**Background**

Our company services unmanned water gauges and radio masts in hill country. A technician who lacks one small spare loses half a day on foot. We build our own field equipment and want a fixed-wing aircraft, without a pilot, that carries a parcel to a marked spot, drops it and flies home. We will build three a year.

**Goals**

- Carry and drop one parcel of 84 × 56 × 92 mm and 400 g. Nothing may hang below the aircraft afterwards, when it lands.
- Cruise at 15 m/s and cover 40 km on one charge.
- Start from one person's hands and land on short grass, with no ground equipment.
- Stay steerable down to the ground after a fault in the motor's circuit.
- Cost no more than €3,000 each in material, bought parts and outside work, with tooling spread over the first year's aircraft.

**Constraints**

- Mass ready to fly, without the parcel: 2.4 kg.
- Taken apart, every piece must fit the lockers in our vehicles, which measure 1,000 × 600 × 300 mm inside.
- Flight loads of 4 g, full control movement at 25 m/s, and landings at 3 g.
- Dry weather. The aircraft may stand in full sun, which warms its surfaces 50 K above the workshop, and must then fly at full load.
- Our chargers serve 14.8 V lithium packs.
- It must carry our standard flight controller (44 mm square, holes on a 30.5 mm square), our 65 × 56 mm computer (holes on 58 × 49 mm) and a camera that looks straight down.
- Our workshop turns, mills, welds, saws and prints. Regular suppliers cast, mould, stamp, extrude, form and cut sheet, bend tube, sinter, rout, plate and paint, and make circuit boards.

**Design reasoning**

**What the flight asks for**

I add up the groups first: wing 0.77 kg, pod 0.47, boom and tail 0.145, drive 0.16, battery 0.59, nose weight 0.34, servos and electronics 0.235. That makes 2.71 kg, above the 2.4 kg asked, so I size for 3.11 kg with the parcel. At 4 g the wing lifts 3.11 × 4 × 9.81 = 122 N.

A wing of 0.3165 m² with a lift coefficient of 1.2 stalls at √(2 × 30.5 / (1.225 × 0.3165 × 1.2)) = 11.5 m/s, which leaves cruise a factor of 1.3.

Assuming a glide ratio of 10 and half the battery's power reaching the air, cruise takes 30.5 / 10 / 0.5 × 15 = 92 W, plus some 10 W for electronics. Twelve 18650 cells hold 133 Wh. Using 80% gives about 56 km. Eight cells, with steel added to keep the balance, would give only 38 km.

**Keeping the propeller off the grass**

Wheels add mass and trip in grass, so the aircraft lands on its belly. A 241 mm propeller on the nose, whose tip is about 100 mm above the belly, would reach 20 mm below it. A folding one survives only if it folds every time.

I put the motor behind the pod instead, 156 mm up, so the blades stay 35 mm above the belly. One low boom passes 7.5 mm under them. Twin booms would have to stand on the wing, outside the propeller, and the wing could then no longer come off by itself for the locker.

**A wing in three pieces**

The span is 1,800 mm. Two halves would fit the locker, but their joint would carry the greatest moment: 61 N × 0.404 m = 24.6 N m. I keep a 750 mm centre wing and plug on two 525 mm panels. The moment there is 31.4 N × 0.234 m = 7.35 N m, or 127 MPa in a 10 × 8 mm carbon tube, against 424 MPa in the middle. The tube engages more than 100 mm on each side.

**Spar, skins and sun**

The spar is two 6 × 1 mm carbon strips on a 3 mm plywood web, 23.25 mm apart between centres. At 24.6 N m each strip carries 1,060 N, or 177 MPa, which is modest for pultruded carbon.

Moulded carbon skins would be stiffer, but they need a mould for each shape, and three aircraft must pay for them. The cost limit decides for 0.4 mm phenolic sheet, laser-cut flat and bent hot over simple forms. The panels taper almost as cones, so flat sheet wraps them. Foam stringers and the spar, mostly 20 to 24 mm apart in the centre wing, hold the skins against buckling. Plywood ribs halve into web and stringers.

**Balance in a short nose**

A rear motor and a long tail make the aircraft tail-heavy. The centre of gravity belongs at a third of the 182 mm mean chord. The battery lies far forward, with some 0.34 kg of steel ahead of it. A longer nose could replace the steel: 0.34 kg × 168 mm / 0.59 kg is about 97 mm. Even with the battery using the steel's own 24 mm, the fuselage would measure 1,049 mm and miss the locker. So the steel stays for now, and the mass misses its target. The parcel hangs close to the centre of gravity, so the drop moves it by about 3 mm at most.

**Letting go of the parcel**

The parcel stands on a belly door between guides with 1 mm of play. At 4 g it pulls 16 N, 24 mm from the hinge: 0.38 N m, which a small servo's 0.19 N m could not hold directly. A separate latch would carry that, but would have to catch again before landing. Instead, the servo's crank stops on a peg just past dead centre, so the shut door locks without power. The crank turns about 154° to open the door by 90°, in 0.3 s. On landing, ledges on two frames take the door's load. With 95 N midway between ledges 114 mm apart, the door bends under 95 × 0.114 / 4 = 2.7 N m. Its two faces, 63 mm wide and 3.9 mm apart between centres, carry this at 9 MPa with a deck of 1.2 mm; 0.8 mm would bring 13. Round the holes that let the powder out the stress may be three times as high, and printed PA12 breaks near 45 MPa. Just behind the front ledge, where the belly rises, the door is solid but only 1.7 mm thick: 47.5 N × 9 mm = 0.43 N m brings 6 × 430 / (63 × 1.7²) = 14 MPa there.

**Pod, tail and small pieces**

Three pods a year cannot repay an injection tool. Two halves are vacuum-formed from 1 mm ASA, with 1.3° of draft on the flat faces. Frames and trays are laser-cut plywood; the trays' tabs fit slots in the frames. Hatch, door, brackets, tail frames and hollow control surfaces are printed in PA12 powder, which needs no tooling and takes hinges, bosses and curved seats in one piece. The firewall is 3 mm phenolic laminate, and a plywood strip takes thrust from it to the rear frame.

**Moving the surfaces**

At 25 m/s and full throw the air asks 0.06 N m of each aileron, 0.04 of the elevators and 0.03 of the rudder. The servos give 0.16, 0.16 and 0.09 N m continuously at the hinges. Ailerons turn on steel pins; the tail's 3 mm aluminium shafts run in plastic bushes. The tail rods are 4 × 2 mm carbon tubes that run through the boom. They carry 3 to 4 N and buckle near 34 N, above the 28 N of a stalled servo.

The motor drives the propeller directly, on its own bearings. With 178 mm of pitch, 15 m/s needs more than 5,000 rpm. About 70 W of shaft power is then under 0.14 N m, against 0.25 rated. For the launch, 16 N of thrust needs 191 W from an ideal disc; the motor takes 440 W.

**Power, wires and hoses**

Motor, speed controller, servos, battery, radios and sensors are bought. Our own power board fuses the motor at 40 A. Two converters, for servos and avionics, have their own fuses ahead of that one, so a blown motor fuse leaves the controls alive. An arming plug in the pod's side, over 200 mm ahead of the propeller, cuts only the motor.

Wing leads meet in one connector. Its slack, and a loop in the airspeed hose, let the wing be held above the pod while both are plugged in. Aileron connectors mate as the panels slide on.

**Building and opening it**

Wing and tail are closed first, with leads, hose and rods inside. The pod's skeleton is then built with drive, tail and servos, and the halves are glued round it. Boards go in through the hatch and the wing's seat. Four M4 bolts hold the wing and one set screw locks each panel. The battery comes out through a hatch held by a tongue and magnets.

**Check against the brief**

Parcel: met for size, with 86 × 58 × 93 mm of room; the lock needs no servo torque to hold 400 g at 4 g, and the door shuts again before landing. The nylon link and the servo's bearing, which then carry 30 N, are to be tested. Cruise and 40 km: to be tested; 56 km is estimated. Hand start: to be tested, since a throw is slower than 11.5 m/s and thrust must supply the rest. The propeller follows the thrower's hand, so the flight controller keeps the motor off until 0.3 s after the push of the throw has ended. At an assumed 8 m/s the aircraft is then 2.4 m away, and has fallen 0.44 m if the wing has not lifted at all; the height lost until the thrust has built up belongs to the test. Even 16 N then needs (11.5 − 8) × 3.24 / 16 = 0.7 s to reach 11.5 m/s, so the throw must point upward; its angle has to be worked out before the first one. Grass landing: the propeller clears the belly line by 35 mm; behaviour on grass is to be tested.

Steering after a motor-circuit fault: met in the layout by the separate fuses; the voltage dip until the motor's fuse blows is to be tested. If it resets the flight controller, the avionics need a store of 10 W × 0.3 s = 3 J behind a diode. Mass: missed, at 2.71 kg before some 0.13 kg of cables and glue; the nose steel is the price of the locker. A longer nose that comes off for the locker must replace the steel. That leaves 2.84 − 0.34 = 2.50 kg plus the added shell, its joint and the extra stringers named below, so where to save the rest has to be worked out. Locker: met; the fuselage is 976 × 478 × 222 mm with the propeller level.

Flight at 4 g: met in the spar strips and joiners, also with the 4% that cables and glue add: 184 MPa against some 1,000 for pultruded carbon in compression, and 132 against 400 or more for a carbon tube. The ribs and glue that link them are to be tested, also 50 K warmer. After full sun it is missed in the skins: I estimate 11 MPa against 6 for buckling in the widest bay, so they may ripple while the spar still carries the load. A foam stringer must be added in the middle of every bay, broken at the bolt posts and split above and below the joiner tubes, with the airspeed hose moved aside. The aileron connectors and the blocks of the locating pins stand in the way too, so how the stringers pass them has to be worked out. Buckling stress follows the inverse square of the width: 6 / 0.5² = 24 MPa. The ASA pod, which grows more than the plywood glued inside it, is to be tested hot. Full control movement at 25 m/s: met, with the torques above. Landing at 3 g: to be tested; 2.84 kg with cables and glue brings 84 N, or 95 N with the parcel still aboard. The door is sized for 95 N, at the 9 to 14 MPa above and up to three times the 9 round its holes, and the glue of a single ledge would bear all of it at 95 / (44 × 9) = 0.24 MPa.

The 14.8 V supply, flight controller, computer and downward camera: met, with a 14.8 V lithium pack, posts on a 30.5 mm square, screws on 58 × 49 mm and a 16 mm window under the lens. Cost: not costed; material, bought parts, outside work and tooling, the last spread over three aircraft, have to be priced and added up against the €3,000 before release. Bent sheet skins, laser-cut plywood, stock carbon sections and a single pair of pod moulds serve it.

The model that follows still lacks three changes: the longer nose, the extra stringers and whatever saves the rest of the mass. They hold up its release for building, and nobody throws the aircraft with its propeller on before the motor's delay has worked in throws without it.

design.py (build123d, millimetres) builds the pieces and their assembly, and ends with product, the parts list, where each made piece names the folder of its shop programs. Its other words: bodies: what moves as one, the first standing still; joins: how the copies of a body hold; joints: a tree, each at 0 in the pose drawn; stops: copies that meet at the end of a range; loops: pins that close a linkage; cables: drawn only; order: each copy with the way it comes from, and how far; show: about six seconds of the product at work; yearly: how many are made in a year; spec: the ratings, loads, sizes and flows of such a product; drives: what moves each axis; tools: tool points with their payload; balances: it walks, flies, swims or balances. Part 1 of 4:

FILE: design.py
"""Fixed-wing payload delivery aircraft: high wing, deep pod, pusher propeller, low boom.

x runs aft from the wing's leading edge, y to the right wing, z up from the belly.
Wing pieces have their origin under the leading edge, in the plane of the flat underside.
"""

import functools
import math
from collections import namedtuple

from build123d import *


ON = (Align.CENTER, Align.CENTER, Align.MIN)
UNDER = (Align.CENTER, Align.CENTER, Align.MAX)
CUT = Mode.SUBTRACT
SIDES = (1, -1)  # right, left

# ---------------------------------------------------------------- stock and fits
PLY = 3
BOND = 0.1  # glue line
PRINT_WALL = 0.8
RUN = 0.2  # play of a pin in a printed or laser-cut hole
LEAD_IN, EDGE_BREAK = 0.4, 0.3
PILOT, PILOT_DEPTH = 1.5, 7  # for 2 x 8 tapping screws
TRIM_R, NOTCH_R = 1.5, 1.1  # corners of the openings in a skin

# ---------------------------------------------------------------- wing
HALF_SPAN = 900
KINK = 375  # where the centre wing ends
ROOT_CHORD = 205
TIP_CHORD = 105
WING_Z = 175
WING_THICK = 0.123  # of the chord; flat-bottomed, much like Clark Y
CHORD_SLOPE = 0.034  # of the chord line against the flat underside
FLAT_FROM = 0.3  # of the chord
WING_SKIN = 0.4
RIB_FIT = WING_SKIN + BOND  # what is glued inside keeps so far from the outside
WING_FLOOR = RIB_FIT  # top of the glue on the flat lower skin
WING_EDGE = 0.65  # half the trailing edge's thickness
RIB_END = 0.92  # of the chord
RIB_RIM, RIB_FOOT = 4, 6  # round a rib's lightening holes, and under them
CENTRE_RIBS = (50, 160, 268, KINK)  # outboard faces
ROOT_RIB, INNER_RIB, MIDDLE_RIB, OUTER_RIB, TIP_RIB = PANEL_RIBS = (KINK + PLY, 479, 653, 824, HALF_SPAN)
SPAR_X = 71.5
CAP_W, CAP_T = 6, 1  # pultruded carbon strip
CAP_TOP_ROOT, CAP_TOP_TIP = 24.75, 11.8
NOSE_STRIP, NOSE_WALL = 0.035, 1  # share of the chord, and wall; both skins lap on it
# They hold the skins against buckling in flight. Each: x and y of its ends.
STRINGER_T, STRINGER_FOOT, STRINGER_SLOT = 2, 4, 2.4  # sheet; height and width of the slot in a rib
CENTRE_STRINGERS = {"A": ((27, -362), (27, 362)), "B": ((51, -352), (51, 352)), "C": ((92, 30), (92, KINK)), "D": ((114, 30), (114, KINK)),
                    "E": ((134, 48.5), (134, KINK)), "F": ((155, -358), (155, 358)), "G": ((178, -KINK), (178, KINK))}
PANEL_STRINGERS = {"A": ((27, KINK), (43, MIDDLE_RIB)), "B": ((51, KINK), (57, OUTER_RIB)), "C": ((92, KINK), (92, TIP_RIB - PLY)), "D": ((114, KINK), (114, TIP_RIB - PLY)),
                   "E": ((134, KINK), (132, INNER_RIB)), "F": ((155, 393), (153, INNER_RIB)), "G": ((178, KINK), (171, INNER_RIB))}
JOINER_X, JOINER_Z = 82, 11.5
JOINER_D, JOINER_BORE, SLEEVE_D = 10, 8, 12
JOINER_FROM, JOINER_TO = CENTRE_RIBS[2] - PLY, INNER_RIB + PLY
LOCK_X, LOCK_Z = 150, 7.5
LOCK_PIN_D, LOCK_PIN_L = 4, 32
LOCK_GROOVE_D, LOCK_GROOVE_W = 3, 3.6
LOCK_BLOCK = (12, 12, 11)
LINK_X, LINK_Z = 99, 11  # aileron connector in the end ribs
LINK_SIZE, LINK_PLUG_L = (9, 4, 14), 10
LEAD_X, LEAD_Y = 79.5, 505  # and its socket beside the servo window
BOLT_X, BOLT_Y = (35, 165), 40  # wing seat, four M4 on 80 x 130, sunk in wells
BOLT_SEAT, BOLT_WELL, POST_D = 8, 8.2, 13
PLUG_X, PLUG_WEB_Y = CENTRE_STRINGERS["E"][0]  # wing connector, under a plywood web
PLUG_SIZE, PLUG_BODY = (10, 26), (32, 16, 5)

# ailerons, flush and of the wing's colour
AILERON_GAP = 1.4  # at each end; the black nylon grows in the sun, and the carbon spar does not
AILERON_FROM, AILERON_TO = INNER_RIB + AILERON_GAP, OUTER_RIB - PLY - AILERON_GAP
AILERON_HINGE = 0.74  # of the chord
AILERON_HORN_AT, AILERON_SERVO_AHEAD = 16, 45  # along and ahead of the hinge
BAY_X, BAY_Y, BAY_H = (86, 131), (494, 536), 12.5  # servo window in the lower skin; room under the stringers
RAIL_W, RAIL_L, RAIL_PITCH, RAIL_T = 8, 40, 28, 1.5
COVER_T = 1

# navigation antenna and airspeed probe
DOME_X, DOME_D, DOME_H, DOME_SUNK = 99, 42, 4.5, 2
DOME_SCREW_R, DOME_SCREW_ANGLES, DOME_LUG = 23.2, (0, 110, -110), 6
RECEIVER_SEAT = 9  # below the wing's top
PITOT_Y, PITOT_Z = 369, 7.5
PITOT_D, PITOT_BORE, PITOT_L, PITOT_OUT = 4, 2, 38, 14
PITOT_TIP_D, PITOT_TIP_L, PITOT_NIPPLE_D, PITOT_NIPPLE_L = 2.8, 3, 3.2, 6
HOSE_D, HOSE_AT = 4, (59, 20)  # the probe's hose leaves the wing over the pod
COMPASS, COMPASS_Y = (3, 12, 12), -365  # behind the left end rib, far from the motor's current

# ---------------------------------------------------------------- pod
# Rows: x, belly z, top z, and half widths at the belly, the widest line and the top; each list is a Bezier control polygon.
POD_TOP = WING_Z - 0.2
NOSE = ((-119, 92, 108, 20, 24, 19), (-110, 67, 112, 25, 54, 27), (-62, 25, POD_TOP, 41, 89, 57), (-8, 7, POD_TOP, 43, 84, 59))
CABIN = (NOSE[-1], (99, -5, POD_TOP, 54, 83, 60), (206, 4, POD_TOP, 41, 75, 62))
CONE = ((206, 4, 178, 41, 75, 62), (303, 9, 178, 11, 17, 16))
PYLON_STEP = 3  # length of the ramp behind the trailing edge
POD_WALL = 1
POD_SEAM = 0.15  # glue line between the halves
POD_CORNER = 6
POD_DRAFT = 1.3  # crown of top, belly and end faces
POD_FIT = POD_WALL + 0.2  # what is glued inside keeps this far from the outside
OPEN_Y = 54  # half width of the opening for hatch and saddle
HATCH_X = (-98, -1.5)  # the hatch is the nose's flat top strip
HATCH_INSET, HATCH_GAP = 5, 0.4
HATCH_LEDGE, SEAT_LAP, SEAT_T = 2.5, 5, 1.2  # the seat: inside the opening, under the skin, thickness
SEAT_GAP_X, TONGUE_W = (-84, -48), 24  # no ledge where the battery passes
FINGER_D, FINGER_X = 20, -12  # notch in the hatch's rear edge
MAGNET_Y, MAGNET_Z, MAGNET_D, MAGNET_H = 40, 164.5, 8, 3
INLET_X, INLET_Y = (-64, -46), 11  # cooling air in at the chin
OUTLET_Z, OUTLET_Y = (60, 125), 7  # and out under the motor
CAMERA_X, CAMERA_Z, CAMERA_WINDOW = -26, 29, 16
DRIVER_HOLE = 7  # a driver reaches the tail servos through the belly and the right side
STATIC_X, STATIC_Z, STATIC_D = 70, 128, 4  # flush static port in the right side
CAMERA_HOLES = [(CAMERA_X + dx, y) for dx in (0, 12.5) for y in (-10.5, 10.5)]

# frames (front faces) and trays (undersides)
FRONT_X, BAY_FRAME_X, REAR_X, FIREWALL_X = -3, 120, 200, 278
FRAME_RIM = 10
SADDLE_Z = WING_Z - PLY
PAD_D, PAD_T = 20, 6
SADDLE_NUT = (7, 3.2, 1.8)  # M4 with nylon insert: across flats, hexagon, collar
HANGER_Z, HANGER_W, HOOK_T = 157, 6, 4  # the hangers hook under the top bars of front and rear frame
PHASE_Z = 116  # the motor's leads rest in a bar of the rear frame
TRAY_Z, TRAY_Y = 100, 77.5
TAB_Y, TAB_W = 42, 20
PEG_D = 4  # printed pieces are located by pegs in the plywood
SHELF_Z, SHELF_FROM, SHELF_Y, SHELF_TAB_Y = 56, -79, 43.5, 32  # battery tray
SHELF_SCREWS = [(SHELF_FROM + 6, y) for y in (-7, 7)]

# For stable flight the centre of gravity lies at a third of the mean chord, the neutral point being near half of it.
# In so short a nose the battery alone cannot balance the tail, so a steel weight lies ahead of it
WEIGHT, WEIGHT_X, WEIGHT_Z, WEIGHT_HELD = (20, 60, 30), -108, 96, 10  # from flat bar 60 x 30; the cup's floor; length in the cup
TRIM_T, TRIM_PLATES = 2, 2  # each plate that is changed for a plywood blank moves the centre of gravity 1.7 mm aft
WEIGHT_SCREW_Y, WEIGHT_SCREW_L, WEIGHT_HOLE, WEIGHT_SINK, WEIGHT_INSERT = 10, 30, 4.5, 9, (5, 6)  # two countersunk M4
WEIGHT_END = WEIGHT_X + TRIM_PLATES * TRIM_T + WEIGHT[0]
BUMPER_T, BATTERY_PAD = 3, 5
BATTERY = (57, 75, 70)  # twelve upright 18650 cells, three by four
BATTERY_X = WEIGHT_END + BUMPER_T + BATTERY[0] / 2
BATTERY_STOP_X, BATTERY_STOP_W, BATTERY_STOP_H = BATTERY_X + BATTERY[0] / 2 + 0.2, 48, 6  # takes the launch; its height above the pad
BATTERY_SOCKET_Y, BATTERY_SOCKET_Z = 58, 132
STRAP_X, STRAP_W, STRAP_T = -44, 20, 1

# drop door and parcel
DOOR_X, DOOR_Y = (0.5, 119.5), 37.4  # the opening
DOOR_GAP, DOOR_HINGE_GAP = 0.8, 1.4
HINGE_Y, HINGE_Z = 24, 13
DOOR_HORN, DOOR_HORN_ANGLE = 18, 135
DOOR_DECK_Y, DOOR_DECK_T, DOOR_HOLLOW_X = (-33, 30), 1.2, 40  # the door is a closed box, so that the parcel does not twist it; the deck's thickness is for a belly landing
DOOR_STOP_Y, DOOR_STOP_Z, DOOR_STOP_L, DOOR_STOP_PEGS = (-36, 8), 10, 6, 28  # ledges on both frames take a belly landing
DOOR_DRAWN = 0.15  # the door comes this much nearer to its ledges as the crank passes dead centre
DOOR_SERVO_Z, DOOR_CRANK_ANGLE = 64, -5  # shut, the crank lies past dead centre on a peg, so that it stays locked without power
CRANK_PEG_D, CRANK_PEG_R = 5, 9
PARCEL = (84, 56, 92)
PARCEL_X, PARCEL_Z = 52, 7
CRADLE_Z, CRADLE_PLAY, CRADLE_WALL, CRADLE_FLARE, CRADLE_MOUTH = 28, 1, 1.2, 4, 8
CRADLE_PEGS = [(PARCEL_X - 46, 12), (PARCEL_X + 46, -20)]

# ---------------------------------------------------------------- drive
MOTOR_Z, MOTOR_D, MOTOR_L, MOTOR_BASE = 156, 28, 48, 5  # half of the can stands inside the pylon
MOTOR_X = FIREWALL_X + PLY
MOTOR_HOLES = [(9.5, 0), (-9.5, 0), (0, 8), (0, -8)]  # M3 cross of 16 and 19
MOTOR_SHAFT, MOTOR_STUD, STATOR_D = 5, 17, 22
SPINNER_FLATS, SPINNER_HEX, SPINNER_L, SPINNER_THREAD = 8, 4.5, 12, 8
PROP_D, PROP_PITCH, PROP_HUB_D, PROP_HUB_L, PROP_ANGLE = 241, 178, 15, 9, 45
BLADE = ((5, 10), (14, 12), (28, 19), (48, 24), (72, 21), (96, 14), (113, 8), (PROP_D / 2, 4))  # radius, chord

# ---------------------------------------------------------------- boom and tail
BOOM_Z, BOOM_D, BOOM_BORE = 20, 16, 15
BOOM_X = (196, 710)
SOCKET_D, SOCKET_L = 18.4, 100
KEY_W, KEY_L = 3, 6  # keys at both ends of the boom set the tail square to the wing
TAIL_END, TAIL_DOME, TAIL_BORE = 853, 15, 14
SPIGOT_L, SPIGOT_BORE = 25, 13
TAIL_THICK, TAIL_SKIN, TAIL_FIT, TAIL_EDGE = 0.08, 0.2, 0.4, 0.45
STAB_Z, STAB_SPAN, STUB = 22, 239, 9
STAB_ROOT, STAB_TIP = (712, 823), (731, 817)  # leading and trailing edge
STAB_SPAR_X, STAB_SPAR_D, STAB_SPAR_L = 752, 4, 404
ELEVATOR_X, ELEVATOR_Y = 784, (48, 199)
ELEVATOR_TIP_GAP = 1.6
FIN_Z = (29, 222)
FIN_ROOT, FIN_TIP = (722, 846), (789, 857)
RUDDER_Z, RUDDER_X, RUDDER_LEAN = (84, 187), 802.5, 4
TAIL_GAP, TAIL_NOTCH = 0.6, 2.4  # beside a control surface; skin's edge ahead of its hinge
TIP_CAP = 1
# A screwed cover under the tailplane shuts in the horns and serves as the tail's skid
TAIL_COVER_X, TAIL_COVER_Z, TAIL_COVER_SLOPE, TAIL_SCREW_X = 756, 17.3, 2.5, 822  # its front end, and the height and slope of its seam there
BLISTER = ((753, -4.5, 4.5, 14.5), (762, -7.2, 7, 9.4), (774, -7.4, 11.5, 6.8), (788, -7.4, 14, 6.2), (804, -6.5, 14, 9.4), (818, -4.5, 4.5, 14.5))  # x, sides, bottom

# ---------------------------------------------------------------- linkages
# Each pushrod has a ball link at its servo and a clevis at its horn. Both screw on M2, which their nylon locks: half a turn sets the length by 0.2 mm.
ROD_D, ROD_SHORT = 2, 9  # thread; it ends this far from the ball's or the pin's centre
FITTING_D, FITTING_L, FITTING_THREAD = 4, 15, 7.5  # shank of ball link and clevis
BALL_D, BALL_OFF, BALL_TOP = 4.8, 4, 1.8  # its centre stands off the servo arm
FORK_W, FORK_HOLE, CLEVIS_PIN_D = 4.2, 1.5, 1.55  # the nylon fork grips its pin
LINK_HOLE, HORN_T = 1.6, 1.5
AILERON_ROD_L, DOOR_ROD_L, STUD_L = 27, 34, 25
# The tail's pushrods are carbon tubes that need no guides: they buckle at 34 N, the air asks for 3.6 N and a stalled servo gives 28 N.
PUSHROD_D, PUSHROD_FROM = 4, 19  # from the ball
ELEVATOR_ROD_L, RUDDER_ROD_L = 581, 561
ELEVATOR_ROD_Y, RUDDER_ROD_SLOPE = -2.5, 0.55
KINK_ANGLE, KINK_R, KINK_GAP, KINK_REACH, ROD_END_IN = 12, 5, 5, 34, 15  # bent rod end: behind the tube, ahead of the horn, length in the tube
ELEVATOR_HORN, TILLER, TILLER_Z = 12, 10, 14.6
HUB_D, HUB_L, HORN_TIP_D, HORN_SCREW_AT, HORN_SCREW_D, HORN_SCREW_L = 7, 6.5, 4, 4.2, 2, 3
SHAFT_D, SHAFT_PLAY, SHAFT_FLAT, SHAFT_IN, SCREW_FLAT_L = 3, 0.03, 1, 18, 4  # torque shafts: axis to flat, length in the control surface
BUSH_D, BUSH_L = 4.5, 5
PIN_L = 16

Servo = namedtuple("Servo", "length width height")
AILERON_SERVO, ELEVATOR_SERVO, SMALL_SERVO = Servo(27, 10, 27), Servo(28, 13, 25), Servo(24, 11, 25)
EAR_L, EAR_T = 5, 2  # a servo's origin is on its axis, under its ears
SERVO_TOP, SERVO_COLLAR, SPLINE_TOP, ARM_FACE = 5, 8, 11, 12
SPLINE_D, SPLINE_TEETH = 4.8, 21
ARM_HOLES, ARM_HUB, ARM_TIP = (7, 10.5, 14), 3, 2  # radii

# ---------------------------------------------------------------- electronics
PCB = 1.6
BOARD_POST_L, BOARD_POST_D, POST_SPIGOT_D, COMPUTER_SPACER_L = 6, 8, 6, 5
DECK = TRAY_Z + PLY
BOARD_Z = DECK + BOARD_POST_L
POWER_BOARD, POWER_AT, POWER_HOLES = (104, 44), (60, -50), (96, 36)  # two clips hold its outer edge, two screws its inner
XT60 = (16, 8.2, 16)  # AMASS XT60, pins 7.2 apart
XT60_PITCH, XT60_PIN, XT60_PLUG_L = 7.2, 4.5, 9
FUSE_AT = (-21, 15)
POWER_SOCKETS = {"battery": (-37, 9, 90), "arming": (19, 12, 0), "motor": (37, 9, 90)}  # on the board: x, y, turn
SMALL_SOCKETS = {"autopilot": (0, -17), "computer": (-45.5, -6), "servos": (45.5, -6)}
AUTOPILOT_AT, AUTOPILOT, AUTOPILOT_HOLES = (40, 0), 44, 30.5  # the 30.5 square of flight controllers
SERVO_PLUGS, HEADER_X, HEADER_PITCH = 8, 16, 2.54
ESC_AT, ESC = (92, 2), (48, 26, 11)
RADIO_AT, RADIO = (29, 48), (44, 26, 10)
RC_AT, RC = (72, 34), (22, 14, 6)
SENSOR_AT, SENSOR_PORTS, SENSOR_H = (92, 29), 6, 14
ARMING_X, ARMING_Y = 104, 64
ARMING_PEGS = [(ARMING_X + side * 11.5, ARMING_Y + 5) for side in SIDES]
COMPUTER_X, COMPUTER, COMPUTER_HOLES = -34, (56, 65), (49, 58)  # Raspberry Pi pattern, M2.5


# ================================================================ shapes that the pieces share
def block(x, y, z, mode=Mode.ADD):
    """A box between pairs of limits."""
    with Locations((sum(x) / 2, sum(y) / 2, sum(z) / 2)):
        Box(abs(x[1] - x[0]), abs(y[1] - y[0]), abs(z[1] - z[0]), mode=mode)


def patch(x, y, radius=0, mode=Mode.ADD):
    """A rectangle between pairs of limits."""
    with Locations((sum(x) / 2, sum(y) / 2)):
        size = abs(x[1] - x[0]), abs(y[1] - y[0])
        RectangleRounded(*size, radius, mode=mode) if radius else Rectangle(*size, mode=mode)


def about(middle, size):
    return middle - size / 2, middle + size / 2


def grid(at, pitch):
    return [(x, y) for x in about(at[0], pitch[0]) for y in about(at[1], pitch[1])]


def between(a, b, t):
    return a + (b - a) * t


def along(origin, way):
    """The place of a round piece whose z points this way."""
    return Plane(origin, z_dir=way).location


def bore(origin, way, d, length, lead_in=0):
    """A hole from origin along way, with a chamfer at its mouth."""
    with Locations(along(origin, way)):
        Cylinder(d / 2, length, align=ON, mode=CUT)
        if lead_in:
            Cone(d / 2 + lead_in, d / 2, lead_in, align=ON, mode=CUT)


def plate(outline, thickness=PLY):
    with BuildPart() as part:
        extrude(outline, thickness, dir=(0, 0, 1))
    return part.part


def tube(d, inside, length):
    with BuildPart() as part:
        Cylinder(d / 2, length, align=ON)
        if inside:
            Cylinder(inside / 2, length, align=ON, mode=CUT)
    return part.part


def bent_wire(points, d, radius):
    with BuildPart() as part:
        with BuildLine() as path:
            FilletPolyline(*points, radius=radius)
        with BuildSketch(Plane(points[0], z_dir=Vector(points[1]) - Vector(points[0]))):
            Circle(d / 2)
        sweep(path=path.wire())
    return part.part


def left(right):
    with BuildPart() as part:
        add(right)
        mirror(about=Plane.XZ, mode=Mode.REPLACE)
    return part.part


# ---------------------------------------------------------------- aerofoils
def foil(s, nose, chord, thick, edge, inset=0, flat=False):
    """A point (x, height) on an aerofoil; s runs from -1 (trailing edge, below) over 0 (nose) to 1 (trailing edge, above)."""

    def outside(s):
        u, x = abs(s), s * s
        half = 5 * thick * chord * (0.2969 * u - 0.126 * x - 0.3516 * x**2 + 0.2843 * x**3 - 0.1036 * x**4) + edge * x  # NACA thickness
        under = (edge + CHORD_SLOPE * chord) * max(1 - u / math.sqrt(FLAT_FROM), 0) ** 2.5 if flat else -half
        return Vector(nose + chord * x, under + 2 * half * (s > 0))

    way = (outside(s + 1e-4) - outside(s - 1e-4)).normalized()
    point = outside(s) + Vector(way.Y, -way.X) * inset
    return point.X, point.Y


def centre(y, s, inset=0):
    x, z = foil(s, 0, ROOT_CHORD, WING_THICK, WING_EDGE, inset, flat=True)
    return Vector(x, y, z)


def panel(y, s, inset=0):
    chord = between(ROOT_CHORD, TIP_CHORD, (y - KINK) / (HALF_SPAN - KINK))
    x, z = foil(s, (ROOT_CHORD - chord) / 2, chord, WING_THICK, WING_EDGE, inset, flat=True)
    return Vector(x, y, z)


def tailplane(y, s, inset=0):
    nose, end = (between(a, b, y / STAB_SPAN) for a, b in zip(STAB_ROOT, STAB_TIP))
    x, z = foil(s, nose, end - nose, TAIL_THICK, TAIL_EDGE, inset)
    return Vector(x, y, z)


def fin(z, s, inset=0):
    nose, end = (between(a, b, (z - FIN_Z[0]) / (FIN_Z[1] - FIN_Z[0])) for a, b in zip(FIN_ROOT, FIN_TIP))
    x, y = foil(s, nose, end - nose, TAIL_THICK, TAIL_EDGE, inset)
    return Vector(x, y, z)


def s_at(surface, station, x):
    nose, end = surface(station, 0).X, surface(station, 1).X
    return math.sqrt((x - nose) / (end - nose))


def contour(surface, station, s0, s1, inset=0, steps=20):
    return Edge.make_spline([surface(station, between(s0, s1, k / steps), inset) for k in range(steps + 1)], parameters=list(range(steps + 1)))


def closed(*curves):
    """The face inside curves that follow each other, with straight lines across the gaps."""
    edges = []
    for curve, following in zip(curves, curves[1:] + curves[:1]):
        edges.append(curve)
        if (curve @ 1 - following @ 0).length > 1e-5:
            edges.append(Edge.make_line(curve @ 1, following @ 0))
    return Face(Wire(edges))


def section(surface, station, inset=0, start=0, end=1):
    return closed(contour(surface, station, -end, -start, inset), contour(surface, station, start, end, inset))


def aerofoil_body(surface, stations, inset=0, start=0, end=1):
    with BuildPart() as body:
        loft([section(surface, station, inset, start, end) for station in stations], ruled=True)
    return body.part


def parting(surface, stations, side):
    """The plane through leading and trailing edge; its z points into the skin on that side."""
    a, b = (surface(station, 0) for station in stations)
    end = (surface(stations[0], 1) + surface(stations[0], -1)) / 2
    normal = (end - a).cross(b - a).normalized()
    return Plane(a, x_dir=end - a, z_dir=normal * math.copysign(1, normal.dot(surface(stations[0], 0.5 * side) - a)))


def skin(surface, stations, side, wall):
    with BuildPart() as part:
        loft([closed(contour(surface, station, 0, side), contour(surface, station, side, 0, wall)) for station in stations], ruled=True)
        split(bisect_by=parting(surface, stations, side).offset(BOND))
    return part.part


def hinge_point(surface, station, x):
    """The middle of the section at x, and half its thickness there."""
    s = s_at(surface, station, x)
    above, below = surface(station, s), surface(station, -s)
    return (above + below) / 2, (above - below).length / 2


def flap_body(surface, stations, hinge_x, inset=0, end=1):
    """A control surface, with a round nose about its hinge line."""
    sections = []
    for station in stations:
        s, (middle, radius) = s_at(surface, station, hinge_x(station)), hinge_point(surface, station, hinge_x(station))
        above, below = contour(surface, station, s, end, inset, 5), contour(surface, station, -end, -s, inset, 5)
        sections.append(closed(Edge.make_three_point_arc(below @ 1, middle - Vector(radius - inset, 0, 0), above @ 0), above, below))
    with BuildPart() as body:
        loft(sections, ruled=True)
    return body.part


def hollow_flap(surface, stations, hinge_x, end, solid):
    """Open at both ends; solid lists the blocks that stay full for pins, wires and horns."""
    with BuildPart() as room:
        add(flap_body(surface, (stations[0] - 1, stations[1] + 1), hinge_x, PRINT_WALL, end))
        for limits in solid:
            block(*limits, mode=CUT)
    with BuildPart() as flap:
        add(flap_body(surface, stations, hinge_x))
        add(room.part, mode=CUT)
    return flap.part


# ---------------------------------------------------------------- the pod's body
def blend(rows, t):
    n = len(rows) - 1
    return [sum(math.comb(n, k) * t**k * (1 - t) ** (n - k) * row[i] for k, row in enumerate(rows)) for i in range(6)]


def widest(belly, top, low, wide, high):
    return between(belly, top, math.sqrt(wide - low) / (math.sqrt(wide - low) + math.sqrt(wide - high)))


def pod_row(x, inset=0, rows=None):
    """The row at x, moved inward square to the skin."""
    rows = rows or (NOSE if x < CABIN[0][0] else CABIN if x <= CONE[0][0] else CONE)
    t = (x - rows[0][0]) / (rows[-1][0] - rows[0][0])
    for _ in range(12):
        before, after = blend(rows, t - 1e-3), blend(rows, t + 1e-3)
        t += (x - blend(rows, t)[0]) * 2e-3 / (after[0] - before[0])
    _, belly, top, low, wide, high = blend(rows, t)
    _, d_belly, d_top, d_low, d_wide, d_high = [(b - a) / (after[0] - before[0]) for a, b in zip(before, after)]
    mid, corners = widest(belly, top, low, wide, high), []
    for half, rise, d_half, d_rise in ((low, mid - belly, d_low, -d_belly), (high, top - mid, d_high, d_top)):
        lean = min(2 * math.atan((wide - half) / rise), 1.2)
        flat_in, side_in = inset * math.hypot(1, d_rise), inset * math.hypot(1, d_half * math.cos(lean) + d_rise * math.sin(lean))
        corners.append((flat_in, half - (side_in - flat_in * math.sin(lean)) / math.cos(lean)))
    return x, belly + corners[0][0], top - corners[1][0], corners[0][1], wide - inset * math.hypot(1, d_wide), corners[1][1]


def pod_outline(x, inset=0, rows=None):
    """The section at x, drawn as seen along -x: flat top and belly, bulged sides."""
    _, belly, top, low, wide, high = pod_row(x, inset, rows)
    crown = math.tan(math.radians(POD_DRAFT))
    with BuildSketch() as outline:
        with BuildLine():
            for side in SIDES:
                foot, shoulder = (side * low, belly + low * crown), (side * high, top - high * crown)
                Line((0, belly), foot)
                ThreePointArc(foot, (side * wide, widest(belly, top, low, wide, high)), shoulder)
                Line(shoulder, (0, top))
        make_face()
        fillet([corner for corner in outline.vertices() if abs(corner.X) > 1], POD_CORNER - inset)
    return outline.face()


@functools.cache
def pod_part(rows, inset=0):
    """Nose, cabin or tail cone; with inset, the room inside."""
    if rows == NOSE:
        stations = [(x, rows) for x in (rows[0][0] + inset, *(blend(rows, k / 8)[0] + inset * (8 - k) / 8 for k in range(1, 8)))] + [(CABIN[0][0], CABIN)]
    elif rows == CABIN:
        stations = [(blend(rows, k / 4)[0], rows) for k in range(5)]
    else:
        stations = [(rows[0][0], CABIN), (rows[0][0] + PYLON_STEP + inset, rows), (rows[1][0] - inset, rows)]
    with BuildPart() as part:
        loft([Plane.YZ.offset(x) * pod_outline(x, inset, source) for x, source in stations], ruled=rows == CONE)
    return part.part


@functools.cache
def pod_half_body(inset=0):
    crown = math.tan(math.radians(POD_DRAFT))
    with BuildPart() as body:
        add([pod_part(rows, inset) for rows in (NOSE, CABIN, CONE)])
        split(bisect_by=Plane((0, -BOND if inset else -BOND / 2, 0), z_dir=(0, 1, 0)))
        split(bisect_by=Plane((NOSE[0][0] + inset + 0.01, 0, 0), z_dir=(1, -crown, 0)))
        split(bisect_by=Plane((CONE[1][0] - inset - 0.01, 0, 0), z_dir=(-1, -crown, 0)))
    return body.part


def pod_layer(rows, outer, inner, outline, z):
    """What lies between two depths under the skin, inside an outline seen from above."""
    with BuildPart() as layer:
        extrude(Plane.XY.offset(z[0]) * outline, z[1] - z[0], dir=(0, 0, 1))
        add(pod_part(rows, outer), mode=Mode.INTERSECT)
        add(pod_part(rows, inner), mode=CUT)
    return layer.part


def window(x, y, radius=TRIM_R):
    with BuildSketch() as sketch:
        patch(x, y, radius)
    return sketch.face()


def disc(x, y, d):
    with BuildSketch() as sketch:
        with Locations((x, y)):
            Circle(d / 2)
    return sketch.face()


def lightening(outline, x, y, radius):
    """The part of an outline between limits, with round corners."""
    with BuildSketch() as hole:
        add(outline)
        patch(x, y, mode=Mode.INTERSECT)
        limits = lambda v: min(abs(v.X - x[0]), abs(v.X - x[1]), abs(v.Y - y[0]), abs(v.Y - y[1])) < 1e-4
        fillet([corner for corner in hole.vertices() if limits(corner)], radius)
    return hole.sketch


# ================================================================ linkages
Linkage = namedtuple("Linkage", "servo case arm pin ball horn hinge knee")


def linkage(servo, ball, out, arm, near_end, reach, pin, horn, hinge, knee=None):
    """A servo whose output points along out, and a rod from the ball on its arm to a horn; pin is the way of the clevis's pin. A tail rod has a knee."""
    ball, out, arm = Vector(ball), Vector(out), Vector(arm)
    arm_at = ball - out * BALL_OFF - arm * reach
    return Linkage(servo, Plane(arm_at - out * ARM_FACE, near_end, out), Plane(arm_at, arm, out), Vector(pin), ball, Vector(horn), Vector(hinge), knee)


def aileron_hinge_x(y):
    return between(panel(y, 0).X, panel(y, 1).X, AILERON_HINGE)


def rudder_hinge_x(z):
    return RUDDER_X + (z - RUDDER_Z[0]) * math.tan(math.radians(RUDDER_LEAN))


def aileron_hinge():
    """z along the hinge line from the aileron's inner end, x aft, y down."""
    a, b = (hinge_point(panel, y, aileron_hinge_x(y))[0] for y in (AILERON_FROM, AILERON_TO))
    return Plane(a, x_dir=(b - a).cross(Vector(0, 0, 1)), z_dir=b - a)


def aileron_linkage(side):
    way = lambda v: Vector(v.X, side * v.Y, v.Z)
    spot = lambda *local: way(AILERON_AXIS.from_local_coords(local)) + Vector(0, 0, WING_Z)
    aft, down, outward = (way(v) for v in (AILERON_AXIS.x_dir, AILERON_AXIS.y_dir, AILERON_AXIS.z_dir))
    return linkage(AILERON_SERVO, spot(-AILERON_SERVO_AHEAD, ARM_HOLES[2], AILERON_HORN_AT), -outward, down, -aft, ARM_HOLES[2], outward, spot(0, ARM_HOLES[2], AILERON_HORN_AT), spot(0, 0, 0))


def elevator_linkage():
    horn = Vector(ELEVATOR_X, ELEVATOR_ROD_Y, STAB_Z - ELEVATOR_HORN)
    knee = horn - Vector(KINK_REACH, 0, 0).rotate(Axis.Y, KINK_ANGLE)
    ball = knee - Vector(PUSHROD_FROM + ELEVATOR_ROD_L + KINK_GAP, 0, 0)
    return linkage(ELEVATOR_SERVO, ball, (0, 1, 0), (0, 0, -1), (-1, 0, 0), ARM_HOLES[1], (0, 1, 0), horn, (ELEVATOR_X, 0, STAB_Z), knee)


def rudder_linkage():
    """The rod's end is rolled in its tube until the clevis lies square to the leaning shaft."""
    horn, way = TILLER_AT + Vector(0, TILLER, 0), Vector(1, 0, 0).rotate(Axis.Y, RUDDER_ROD_SLOPE)
    splay = math.acos(math.cos(math.radians(KINK_ANGLE)) / way.dot(RUDDER_AFT))
    knee = horn - (RUDDER_AFT * math.cos(splay) + Vector(0, math.sin(splay), 0)) * KINK_REACH
    ball = knee - way * (PUSHROD_FROM + RUDDER_ROD_L + KINK_GAP)
    return linkage(SMALL_SERVO, ball, -RUDDER_UP, (0, -1, 0), RUDDER_AFT, ARM_HOLES[1], RUDDER_UP, horn, TILLER_AT, knee)


def door_linkage():
    arm = Vector(0, 0, 1).rotate(Axis.X, DOOR_CRANK_ANGLE)
    ball = Vector(DOOR_PIN.X, DOOR_PIN.Y, DOOR_SERVO_Z) + arm * ARM_HOLES[2]
    return linkage(SMALL_SERVO, ball, (-1, 0, 0), arm, (0, 1, 0), ARM_HOLES[2], (1, 0, 0), DOOR_PIN, (DOOR_PIN.X, HINGE_Y, HINGE_Z))


def ear_holes(servo):
    near = servo.width / 2 + 0.5
    return near + EAR_L / 2, near - servo.length - EAR_L / 2


def case_limits(servo, play=0):
    near = servo.width / 2 + 0.5
    return (near - servo.length - play, near + play), about(0, servo.width + 2 * play)


def rod_way(link):
    return ((link.knee or link.horn) - link.ball).normalized()


def clevis_way(link):
    return (link.horn - (link.knee or link.ball)).normalized()


AILERON_AXIS = aileron_hinge()
RUDDER_UP = Vector(math.sin(math.radians(RUDDER_LEAN)), 0, math.cos(math.radians(RUDDER_LEAN)))
RUDDER_AFT = Vector(RUDDER_UP.Z, 0, -RUDDER_UP.X)
TILLER_AT = Vector(rudder_hinge_x(TILLER_Z), 0, TILLER_Z)
DOOR_PIN = Vector(0, DOOR_HORN, 0).rotate(Axis.X, DOOR_HORN_ANGLE) + Vector(BAY_FRAME_X - ARM_FACE - BALL_OFF, HINGE_Y, HINGE_Z)
LINKS = {"right aileron": aileron_linkage(1), "left aileron": aileron_linkage(-1), "elevator": elevator_linkage(), "rudder": rudder_linkage(), "door": door_linkage()}
TAIL_LINKS = (LINKS["elevator"], LINKS["rudder"])
ROD_END = [Vector(-KINK_GAP - ROD_END_IN, 0, 0), Vector(), Vector(KINK_REACH - ROD_SHORT, 0, 0).rotate(Axis.Z, KINK_ANGLE)]
ELEVATOR_HUB = Plane((ELEVATOR_X, ELEVATOR_ROD_Y - HORN_T / 2, STAB_Z), (0, 0, -1), (0, 1, 0))  # x along the horn, z along its shaft
TILLER_HUB = Plane(TILLER_AT - RUDDER_UP * HORN_T / 2, (0, 1, 0), RUDDER_UP)
ELEVATOR_SCREW, TILLER_SCREW = Vector(1, 0, 0), Vector(0, -1, 0)  # on its hub, the side that a key reaches with the cover off
ELEVATOR_SHAFT_L = 2 * (ELEVATOR_Y[0] + SHAFT_IN)
RUDDER_SHAFT_L = round(RUDDER_Z[0] - TILLER_HUB.origin.Z + SHAFT_IN)
# Flats on the shafts: the way each faces, and its limits along the shaft
ELEVATOR_FLATS = [((0, 1, 0), (0, SHAFT_IN)), ((0, 1, 0), (ELEVATOR_SHAFT_L - SHAFT_IN, ELEVATOR_SHAFT_L)),
                  (tuple(ELEVATOR_SCREW), about(ELEVATOR_SHAFT_L / 2 + ELEVATOR_HUB.origin.Y + HORN_SCREW_AT, SCREW_FLAT_L))]
RUDDER_FLATS = [(tuple(TILLER_SCREW), about(HORN_SCREW_AT, SCREW_FLAT_L)), (tuple(TILLER_SCREW), (RUDDER_SHAFT_L - SHAFT_IN, RUDDER_SHAFT_L))]


def make_rod_end():
    """Glued into a tail rod; the clevis screws on its bent leg."""
    return bent_wire(ROD_END, ROD_D, KINK_R)


def torque_shaft(length, flats):
    with BuildPart() as shaft:
        Cylinder((SHAFT_D - SHAFT_PLAY) / 2, length, align=ON)
        chamfer(shaft.edges().filter_by(GeomType.CIRCLE), EDGE_BREAK)
        for way, limits in flats:
            with Locations(Plane((0, 0, sum(limits) / 2), way, (0, 0, 1))), Locations((SHAFT_FLAT + 1, 0)):
                Box(2, SHAFT_D, limits[1] - limits[0], mode=CUT)
    return shaft.part


def make_elevator_shaft():
    return torque_shaft(ELEVATOR_SHAFT_L, ELEVATOR_FLATS)


def make_rudder_shaft():
    return torque_shaft(RUDDER_SHAFT_L, RUDDER_FLATS)


def lever_outline(reach, hub, tip):
    """From a hub at the origin to a round tip on +x."""
    lean = math.asin((hub - tip) / reach)
    c, s = math.cos(lean), math.sin(lean)
    with BuildSketch() as outline:
        with BuildLine():
            ThreePointArc((hub * s, hub * c), (-hub, 0), (hub * s, -hub * c))
            ThreePointArc((reach + tip * s, tip * c), (reach + tip, 0), (reach + tip * s, -tip * c))
            for side in SIDES:
                Line((hub * s, side * hub * c), (reach + tip * s, side * tip * c))
        make_face()
    return outline.sketch


def tail_lever(reach, screw_side):
    """A set screw in its hub bears on the shaft's flat."""
    with BuildPart() as lever:
        extrude(lever_outline(reach, HUB_D / 2, HORN_TIP_D / 2), HORN_T, dir=(0, 0, 1))
        Cylinder(HUB_D / 2, HUB_L, align=ON)
        bore((0, 0, 0), (0, 0, 1), SHAFT_D, HUB_L, EDGE_BREAK)
        bore((reach, 0, 0), (0, 0, 1), LINK_HOLE, HORN_T)
        bore((0, 0, HORN_SCREW_AT), screw_side, HORN_SCREW_D, HUB_D / 2)
    return lever.part


def make_elevator_horn():
    return tail_lever(ELEVATOR_HORN, ELEVATOR_SCREW)


def make_tiller():
    return tail_lever(TILLER, TILLER_SCREW)


# ================================================================ wing
CENTRE_ENDS, PANEL_ENDS = (-KINK + BOND, KINK - BOND), (KINK + BOND, HALF_SPAN)
BOLTS = [(x, side * BOLT_Y) for x in BOLT_X for side in SIDES]
RAIL_Y = (BAY_Y[0] - RAIL_W / 2, BAY_Y[1] + RAIL_W / 2)
COVER_SCREWS = [(x, y) for y in RAIL_Y for x in about(sum(BAY_X) / 2, RAIL_PITCH)]
DOME_S = s_at(centre, 0, DOME_X)
DOME_PLANE = Plane(centre(0, DOME_S), centre(0, DOME_S + 0.01) - centre(0, DOME_S - 0.01), (centre(0, DOME_S, -1) - centre(0, DOME_S)))
DOME_SCREWS = [Vector(DOME_SCREW_R, 0).rotate(Axis.Z, angle) for angle in DOME_SCREW_ANGLES]


def dome_outline(play=0, x=0):
    with BuildSketch() as outline:
        with Locations((x, 0)):
            Circle(DOME_D / 2 + play)
            with Locations(*DOME_SCREWS):
                Circle(DOME_LUG / 2 + play)
    return outline.face()


def aileron_front(y, share, play):
    """x of something that keeps ahead of the aileron's round nose."""
    return aileron_hinge_x(y) - share * hinge_point(panel, y, aileron_hinge_x(y))[1] - play


def notch(corners, radius):
    with BuildSketch() as outline:
        Polygon(*corners, align=None)
        fillet(outline.vertices(), radius)
    return outline.face()


def pitot_notch():
    return window((-8, 1.4), about(PITOT_Y, PITOT_D + 0.4), NOTCH_R)


def centre_upper_cuts():
    return [dome_outline(0.5, DOME_X), pitot_notch(), *(disc(x, y, BOLT_WELL + 0.3) for x, y in BOLTS)]


def centre_lower_cuts():
    plug = window(about(PLUG_X, PLUG_SIZE[0] + 1), about(0, PLUG_SIZE[1] + 1), NOTCH_R)
    return [plug, pitot_notch(), disc(*HOSE_AT, HOSE_D + 1), *(disc(x, y, 4.5) for x, y in BOLTS), *(disc(LOCK_X, side * LOCK_Y, 4.5) for side in SIDES)]


def panel_upper_cuts():
    ends = (INNER_RIB, OUTER_RIB - PLY)
    return [notch([*((aileron_front(y, 0.6, 0.6), y) for y in ends[::-1]), *((panel(y, 1).X + 6, y) for y in ends)], NOTCH_R)]


def panel_lower_cuts():
    return [*panel_upper_cuts(), window(BAY_X, BAY_Y), *(disc(x, y, 2.5) for x, y in COVER_SCREWS)]


def trimmed(shell, cuts, plane=Plane.XY):
    with BuildPart() as part:
        add(shell)
        for cut in cuts:
            extrude(plane * cut, 40, both=True, mode=CUT)
    return part.part


def make_centre_upper_skin():
    return trimmed(skin(centre, CENTRE_ENDS, 1, WING_SKIN), centre_upper_cuts())


def make_centre_lower_skin():
    return trimmed(skin(centre, CENTRE_ENDS, -1, WING_SKIN), centre_lower_cuts())


@functools.cache
def make_right_upper_skin():
    return trimmed(skin(panel, PANEL_ENDS, 1, WING_SKIN), panel_upper_cuts())


@functools.cache
def make_right_lower_skin():
    return trimmed(skin(panel, PANEL_ENDS, -1, WING_SKIN), panel_lower_cuts())


def make_left_upper_skin():
    return left(make_right_upper_skin())


def make_left_lower_skin():
    return left(make_right_lower_skin())


# ---------------------------------------------------------------- spars and ribs
LOCK_Y = KINK - PLY - LOCK_BLOCK[1] / 2
WEB_Z = WING_FLOOR + CAP_T
CAP_LEAN = math.degrees(math.atan((CAP_TOP_ROOT - CAP_TOP_TIP) / (HALF_SPAN - KINK)))


def web_top(y):
    return between(CAP_TOP_ROOT, CAP_TOP_TIP, max(abs(y) - KINK, 0) / (HALF_SPAN - KINK)) - CAP_T


def rib_section(surface, y, inset, start, end):
    """The wing's section at y, drawn in x and height."""
    return section(lambda *where: Vector(surface(*where).X, surface(*where).Z), y, inset, start, end)


def stringer_x(ends, y):
    (x0, y0), (x1, y1) = ends
    return between(x0, x1, (y - y0) / (y1 - y0))


def room_at(surface, x, y):
    """Floor and ceiling inside the wing, over a stringer's thickness."""
    heights = []
    for side in (-1, 1):
        for face in about(x, STRINGER_T):
            s = side * s_at(surface, y, face)
            heights.append(surface(y, side * s_at(surface, y, face + surface(y, s).X - surface(y, s, WING_FLOOR).X), WING_FLOOR).Z)
    return max(heights[:2]), min(heights[2:])


def crossing(surface, ends, y):
    """The height at which a stringer and the rib at y halve into each other."""
    floor, ceiling = room_at(surface, stringer_x(ends, y), y)
    return floor + min(STRINGER_FOOT, (ceiling - floor) / 2)


def rib(surface, y, holes, end_x=None, joiner=0, joint=False, hinge=False):
    """Cut to the section at its outboard face. It drops behind the nose strip, over the spar's web and the stringers."""
    with BuildSketch() as outline:
        add(rib_section(surface, y, RIB_FIT, 0, math.sqrt(RIB_END)))
        patch((-5, max(surface(y, side * math.sqrt(NOSE_STRIP), RIB_FIT + NOSE_WALL).X for side in SIDES) + BOND), (-5, 30), mode=CUT)
        for ends in (CENTRE_STRINGERS if surface is centre else PANEL_STRINGERS).values():
            if surface is centre or ends[0][1] < y <= ends[1][1]:
                patch(about(stringer_x(ends, y - PLY / 2), STRINGER_SLOT), (-5, crossing(surface, ends, y) + BOND), mode=CUT)
        if end_x:
            patch((end_x, ROOT_CHORD), (-5, 30), mode=CUT)
        patch(about(SPAR_X, PLY + 0.2), (-5, (WEB_Z + web_top(y)) / 2 + BOND), mode=CUT)
        patch(about(SPAR_X, CAP_W + 0.4), (-5, WEB_Z + BOND), mode=CUT)
        patch(about(SPAR_X, CAP_W + 0.4), (web_top(y) - BOND, 30), mode=CUT)
        for limits in holes:
            add(lightening(rib_section(surface, y, RIB_RIM, 0.2, 0.85), limits, (RIB_FOOT, 30), 2), mode=CUT)
        if joiner:
            add(disc(JOINER_X, JOINER_Z, joiner + 2 * BOND), mode=CUT)
        if joint:
            add(disc(LOCK_X, LOCK_Z, LOCK_PIN_D + RUN), mode=CUT)
            patch(about(LINK_X, LINK_SIZE[0] + 0.2), about(LINK_Z, LINK_SIZE[1] + 0.2), mode=CUT)
        if hinge:
            pin = hinge_point(panel, y - PLY / 2, aileron_hinge_x(y - PLY / 2))[0]
            add(disc(pin.X, pin.Z, 2 + RUN + 0.1), mode=CUT)
    return plate(outline.sketch)


@functools.cache
def make_centre_rib():
    return rib(centre, KINK, [(32, 46), (55, 65), (118, 129)], joiner=SLEEVE_D, joint=True)


def make_root_rib():
    return rib(panel, ROOT_RIB, [(32, 46), (55, 65), (118, 129)], joiner=JOINER_D, joint=True)


def make_inner_rib():
    return rib(panel, INNER_RIB, [(56, 65), (96, 108), (118, 127)], joiner=JOINER_D, hinge=True)


def make_middle_rib():
    return rib(panel, MIDDLE_RIB, [(79, 87), (97, 108)], end_x=aileron_front(MIDDLE_RIB, 1, 1.5) - PLY - BOND)


def make_outer_rib():
    return rib(panel, OUTER_RIB, [], hinge=True)


def make_tip_rib():
    """Closes the tip; the spar ends against it."""
    return plate(rib_section(panel, TIP_RIB, RIB_FIT, 0, 0.992))

def web(ends, ribs):
    """Drawn in y and height; ribs: their limits along the span."""
    with BuildSketch() as outline:
        Polygon((ends[0], WEB_Z), (ends[1], WEB_Z), (ends[1], web_top(ends[1])), (ends[0], web_top(ends[0])), align=None)
        for a, b in ribs:
            patch((a - BOND, b + BOND), ((WEB_Z + web_top(max(abs(a), abs(b)))) / 2 - BOND, 30), mode=CUT)
        for (_, a), (b, _) in zip(ribs, ribs[1:]):
            count = round((b - a) / 55)
            for k in range(count):
                y = between(a + 5, b - 5, (k + 0.5) / count)
                if (height := web_top(y) - WEB_Z - 10) > 4:
                    with Locations((y, (WEB_Z + web_top(y)) / 2)):
                        SlotOverall(30, round(height), mode=CUT)
    return plate(outline.sketch)


CENTRE_RIB_SPANS = sorted(tuple(sorted((side * y, side * (y - PLY)))) for y in CENTRE_RIBS for side in SIDES)
PANEL_RIB_SPANS = [(y - PLY, y) for y in PANEL_RIBS]


def make_centre_web():
    return web((-KINK, KINK), CENTRE_RIB_SPANS)


def make_panel_web():
    return web((KINK, TIP_RIB - PLY), PANEL_RIB_SPANS)


SERVO_ARCH = ((BAY_Y[0] - RAIL_W - 2, BAY_Y[1] + RAIL_W + 2), BAY_H)


def stringer(surface, ends, arch=None):
    """Drawn along its length from its first end, and in height. arch: limits in y and height of a gap in its lower edge."""
    start, end = ends[0][1] + BOND, ends[1][1] - BOND
    run = lambda y: (y - ends[0][1]) * math.dist(*ends) / (ends[1][1] - ends[0][1])
    ribs = [(a, b) for a, b in (CENTRE_RIB_SPANS if surface is centre else PANEL_RIB_SPANS) if b > start and a < end]
    stations = [start, *(b for _, b in ribs if surface is panel and start + PLY < b < end), end]
    rooms = [(run(y), *room_at(surface, stringer_x(ends, y), y)) for y in stations]
    with BuildSketch() as outline:
        Polygon(*((at, floor) for at, floor, _ in rooms), *((at, ceiling) for at, _, ceiling in rooms[::-1]), align=None)
        for a, b in ribs:
            patch((run(a - 2 * BOND), run(b + 2 * BOND)), (crossing(surface, ends, b), 30), mode=CUT)
        if arch:
            patch([run(y) for y in arch[0]], (-5, arch[1]), mode=CUT)
    return plate(outline.sketch, STRINGER_T)


def make_centre_stringer_a():
    return stringer(centre, CENTRE_STRINGERS["A"])


def make_centre_stringer_b():
    return stringer(centre, CENTRE_STRINGERS["B"])


def make_centre_stringer_c():
    return stringer(centre, CENTRE_STRINGERS["C"])


def make_centre_stringer_d():
    return stringer(centre, CENTRE_STRINGERS["D"])


def make_centre_stringer_e():
    return stringer(centre, CENTRE_STRINGERS["E"])


def make_centre_stringer_f():
    return stringer(centre, CENTRE_STRINGERS["F"])


def make_centre_stringer_g():
    return stringer(centre, CENTRE_STRINGERS["G"])


def make_panel_stringer_a():
    return stringer(panel, PANEL_STRINGERS["A"])


def make_panel_stringer_b():
    return stringer(panel, PANEL_STRINGERS["B"])


def make_panel_stringer_c():
    return stringer(panel, PANEL_STRINGERS["C"], SERVO_ARCH)


def make_panel_stringer_d():
    return stringer(panel, PANEL_STRINGERS["D"], SERVO_ARCH)


def make_panel_stringer_e():
    return stringer(panel, PANEL_STRINGERS["E"])


def make_panel_stringer_f():
    return stringer(panel, PANEL_STRINGERS["F"])


def make_panel_stringer_g():
    return stringer(panel, PANEL_STRINGERS["G"])


def make_plug_web():
    """Lies over the wing plug, and hands the force of mating to the two inner ribs."""
    return stringer(centre, ((PLUG_X, -PLUG_WEB_Y), (PLUG_X, PLUG_WEB_Y)), (about(0, PLUG_BODY[0] + 2 * BOND), RIB_FIT + PLUG_BODY[2]))


def nose_strip(surface, stations, solid=False):
    """Solid toward the tip, which meets the ground first."""
    s = math.sqrt(NOSE_STRIP)
    with BuildPart() as strip:
        loft([closed(contour(surface, y, -s, s, RIB_FIT, 12), *([] if solid else [contour(surface, y, s, -s, RIB_FIT + NOSE_WALL, 12)])) for y in stations], ruled=True)
    return strip.part


CENTRE_STRIP_L = (PITOT_Y - 5 + KINK) / 2  # two reach from the left end to the probe's holder
STRIP_JOINT = MIDDLE_RIB - PLY / 2


def make_centre_nose_strip():
    return nose_strip(centre, (BOND, CENTRE_STRIP_L - BOND))


def make_right_inner_nose_strip():
    return nose_strip(panel, (KINK + BOND, STRIP_JOINT - BOND))


def make_right_outer_nose_strip():
    return nose_strip(panel, (STRIP_JOINT + BOND, TIP_RIB - PLY - BOND), solid=True)


def make_left_inner_nose_strip():
    return left(make_right_inner_nose_strip())


def make_left_outer_nose_strip():
    return left(make_right_outer_nose_strip())


def carbon_strip(length):
    with BuildPart() as strip:
        Box(CAP_W, length, CAP_T, align=ON)
    return strip.part


def make_centre_cap():
    return carbon_strip(2 * KINK - 1)


def make_panel_cap():
    return carbon_strip(TIP_RIB - PLY - KINK - 1)


def make_sleeve():
    return tube(SLEEVE_D, JOINER_D + 0.1, KINK - JOINER_FROM)


def make_joiner():
    with BuildPart() as joiner:
        Cylinder(JOINER_D / 2, JOINER_TO - JOINER_FROM, align=ON)
        chamfer(joiner.edges().filter_by(GeomType.CIRCLE), LEAD_IN)
        bore((0, 0, 0), (0, 0, 1), JOINER_BORE, JOINER_TO - JOINER_FROM)
    return joiner.part


def aileron_web_ends():
    return [Vector(aileron_front(y, 1, 1.5) - PLY / 2, y, 0) for y in (INNER_RIB + BOND, OUTER_RIB - PLY - BOND)]


def make_aileron_web():
    a, b = aileron_web_ends()
    low, high = (panel(p.Y, s_at(panel, p.Y, p.X + PLY / 2), RIB_FIT).Z for p in (b, a))
    with BuildSketch() as outline:
        Polygon((0, RIB_FIT), ((b - a).length, RIB_FIT), ((b - a).length, low), (0, high), align=None)
    return plate(outline.sketch)


def wing_post(x):
    """Takes a wing bolt's head and hands its load to the rib beside it."""
    with BuildPart() as post:
        with BuildSketch():
            with Locations((x, 0)):
                Circle(POST_D / 2)
            patch(about(x, 9), about(0, 2 * (CENTRE_RIBS[0] - PLY - BOLT_Y)))
        extrude(amount=30)
        add(aerofoil_body(centre, (-20, 20), RIB_FIT, 0.1, 0.97), mode=Mode.INTERSECT)
        bore((x, 0, 0), (0, 0, 1), 4.5, 30)
        bore((x, 0, BOLT_SEAT), (0, 0, 1), BOLT_WELL, 30)
    return post.part


def make_front_post():
    return wing_post(BOLT_X[0])


def make_rear_post():
    return wing_post(BOLT_X[1])


def make_pin_block():
    """Holds the panel's locating pin; in the centre wing a set screw enters the pin's groove from below."""
    with BuildPart() as part:
        block(about(0, LOCK_BLOCK[0]), about(0, LOCK_BLOCK[1]), (RIB_FIT, RIB_FIT + LOCK_BLOCK[2]))
        for side in SIDES:
            bore((0, side * LOCK_BLOCK[1] / 2, LOCK_Z), (0, -side, 0), LOCK_PIN_D + RUN, LOCK_BLOCK[1], LEAD_IN)
        bore((0, 0, RIB_FIT), (0, 0, 1), 4, 4.2)
        bore((0, 0, RIB_FIT), (0, 0, 1), 3.3, LOCK_Z - RIB_FIT)
    return part.part


LOCK_GROOVE = about(LOCK_Y - KINK + LOCK_PIN_L / 2, LOCK_GROOVE_W)  # from the pin's inner end


def make_locating_pin():
    with BuildPart() as pin:
        Cylinder(LOCK_PIN_D / 2, LOCK_PIN_L, align=ON)
        chamfer(pin.edges().filter_by(GeomType.CIRCLE), LEAD_IN)
        with BuildSketch(Plane.XZ):
            patch((LOCK_GROOVE_D / 2, LOCK_PIN_D), LOCK_GROOVE)
        revolve(axis=Axis.Z, mode=CUT)
    return pin.part


# ---------------------------------------------------------------- ailerons
AILERON_LENGTH = (AILERON_TO - AILERON_FROM) / AILERON_AXIS.z_dir.Y
AILERON_PIN_IN = 8


@functools.cache
def make_right_aileron():
    x0, x1, horn_y = aileron_hinge_x(AILERON_FROM), aileron_hinge_x(AILERON_TO), AILERON_FROM + AILERON_HORN_AT
    solid = [((100, x0 + 3), about(AILERON_FROM, 26), (-5, 30)), ((100, x1 + 3), about(AILERON_TO, 26), (-5, 30)), ((100, x0 + 18), about(horn_y + 0.3, 4), (-5, 30))]
    with BuildPart() as aileron:
        add(hollow_flap(panel, (AILERON_FROM, AILERON_TO), aileron_hinge_x, 0.985, solid))
        with BuildSketch(AILERON_AXIS.offset(AILERON_HORN_AT - HORN_T / 2)) as horn:
            Polygon((-0.5, 3), (16, 3), (16, 5.5), (2, ARM_HOLES[2] + 1.5), (-2.5, ARM_HOLES[2]), align=None)
            with Locations((0, ARM_HOLES[2])):
                Circle(2.6)
                Circle((CLEVIS_PIN_D + RUN) / 2, mode=CUT)
        extrude(amount=HORN_T)
        for start, way in ((-1, 1), (AILERON_LENGTH + 1, -1)):
            bore(AILERON_AXIS.from_local_coords((0, 0, start)), AILERON_AXIS.z_dir * way, 2 + BOND, AILERON_PIN_IN + 1)
    return aileron.part


def make_left_aileron():
    return left(make_right_aileron())


@functools.cache
def make_right_servo_cover():
    servo = Pos(0, 0, -WING_Z) * LINKS["right aileron"].case.location
    with BuildPart() as lugs:
        for x in ear_holes(AILERON_SERVO):
            way = math.copysign(1, x)
            block((x - way * (EAR_L / 2 - 0.3), x + way * 3.5), about(0, 2 * 9), (-PILOT_DEPTH, 0))
            bore((x, 0, 0), (0, 0, -1), PILOT, PILOT_DEPTH)
    with BuildPart() as cover:
        add(servo * lugs.part)
        block((0, ROOT_CHORD), (0, HALF_SPAN), (-COVER_T / 2, AILERON_AXIS.origin.Z + 4), Mode.INTERSECT)
        with BuildSketch(Plane.XY.offset(-COVER_T)):
            patch((BAY_X[0] - 3, BAY_X[1] + 3), (BAY_Y[0] - RAIL_W, BAY_Y[1] + RAIL_W), 4)
            with Locations(*COVER_SCREWS):
                Circle(1.2, mode=CUT)
            arm = LINKS["right aileron"].arm.origin
            patch(about(arm.X, 17), about(arm.Y + HORN_T / 2, 4), 1.5, CUT)
        extrude(amount=COVER_T)
    return cover.part


def make_left_servo_cover():
    return left(make_right_servo_cover())


def make_servo_rail():
    with BuildPart() as rail:
        with BuildSketch():
            RectangleRounded(RAIL_L, RAIL_W, 1.5)
        extrude(amount=RAIL_T)
        for x in about(0, RAIL_PITCH):
            with Locations((x, 0)):
                Cylinder(2.5, PILOT_DEPTH, align=ON)
            bore((x, 0, 0), (0, 0, 1), PILOT, PILOT_DEPTH)
    return rail.part


# ---------------------------------------------------------------- antenna and probe
def make_antenna_dome():
    r = DOME_D / 2
    with BuildPart() as dome:
        extrude(Plane.XY.offset(-DOME_SUNK) * dome_outline(), DOME_SUNK, dir=(0, 0, 1))
        for inset, mode in ((0, Mode.ADD), (1.2, CUT)):
            with BuildSketch(Plane.XZ):
                with BuildLine():
                    Polyline((0, DOME_H - inset), (0, -DOME_SUNK), (r - inset, -DOME_SUNK), (r - inset, 0.8 - inset / 2))
                    TangentArc((0, DOME_H - inset), (r - inset, 0.8 - inset / 2), tangent=(1, 0))
                make_face()
            revolve(axis=Axis.Z, mode=mode)
        for at in DOME_SCREWS:
            bore(at, (0, 0, -1), 2.3, DOME_SUNK)
    return dome.part
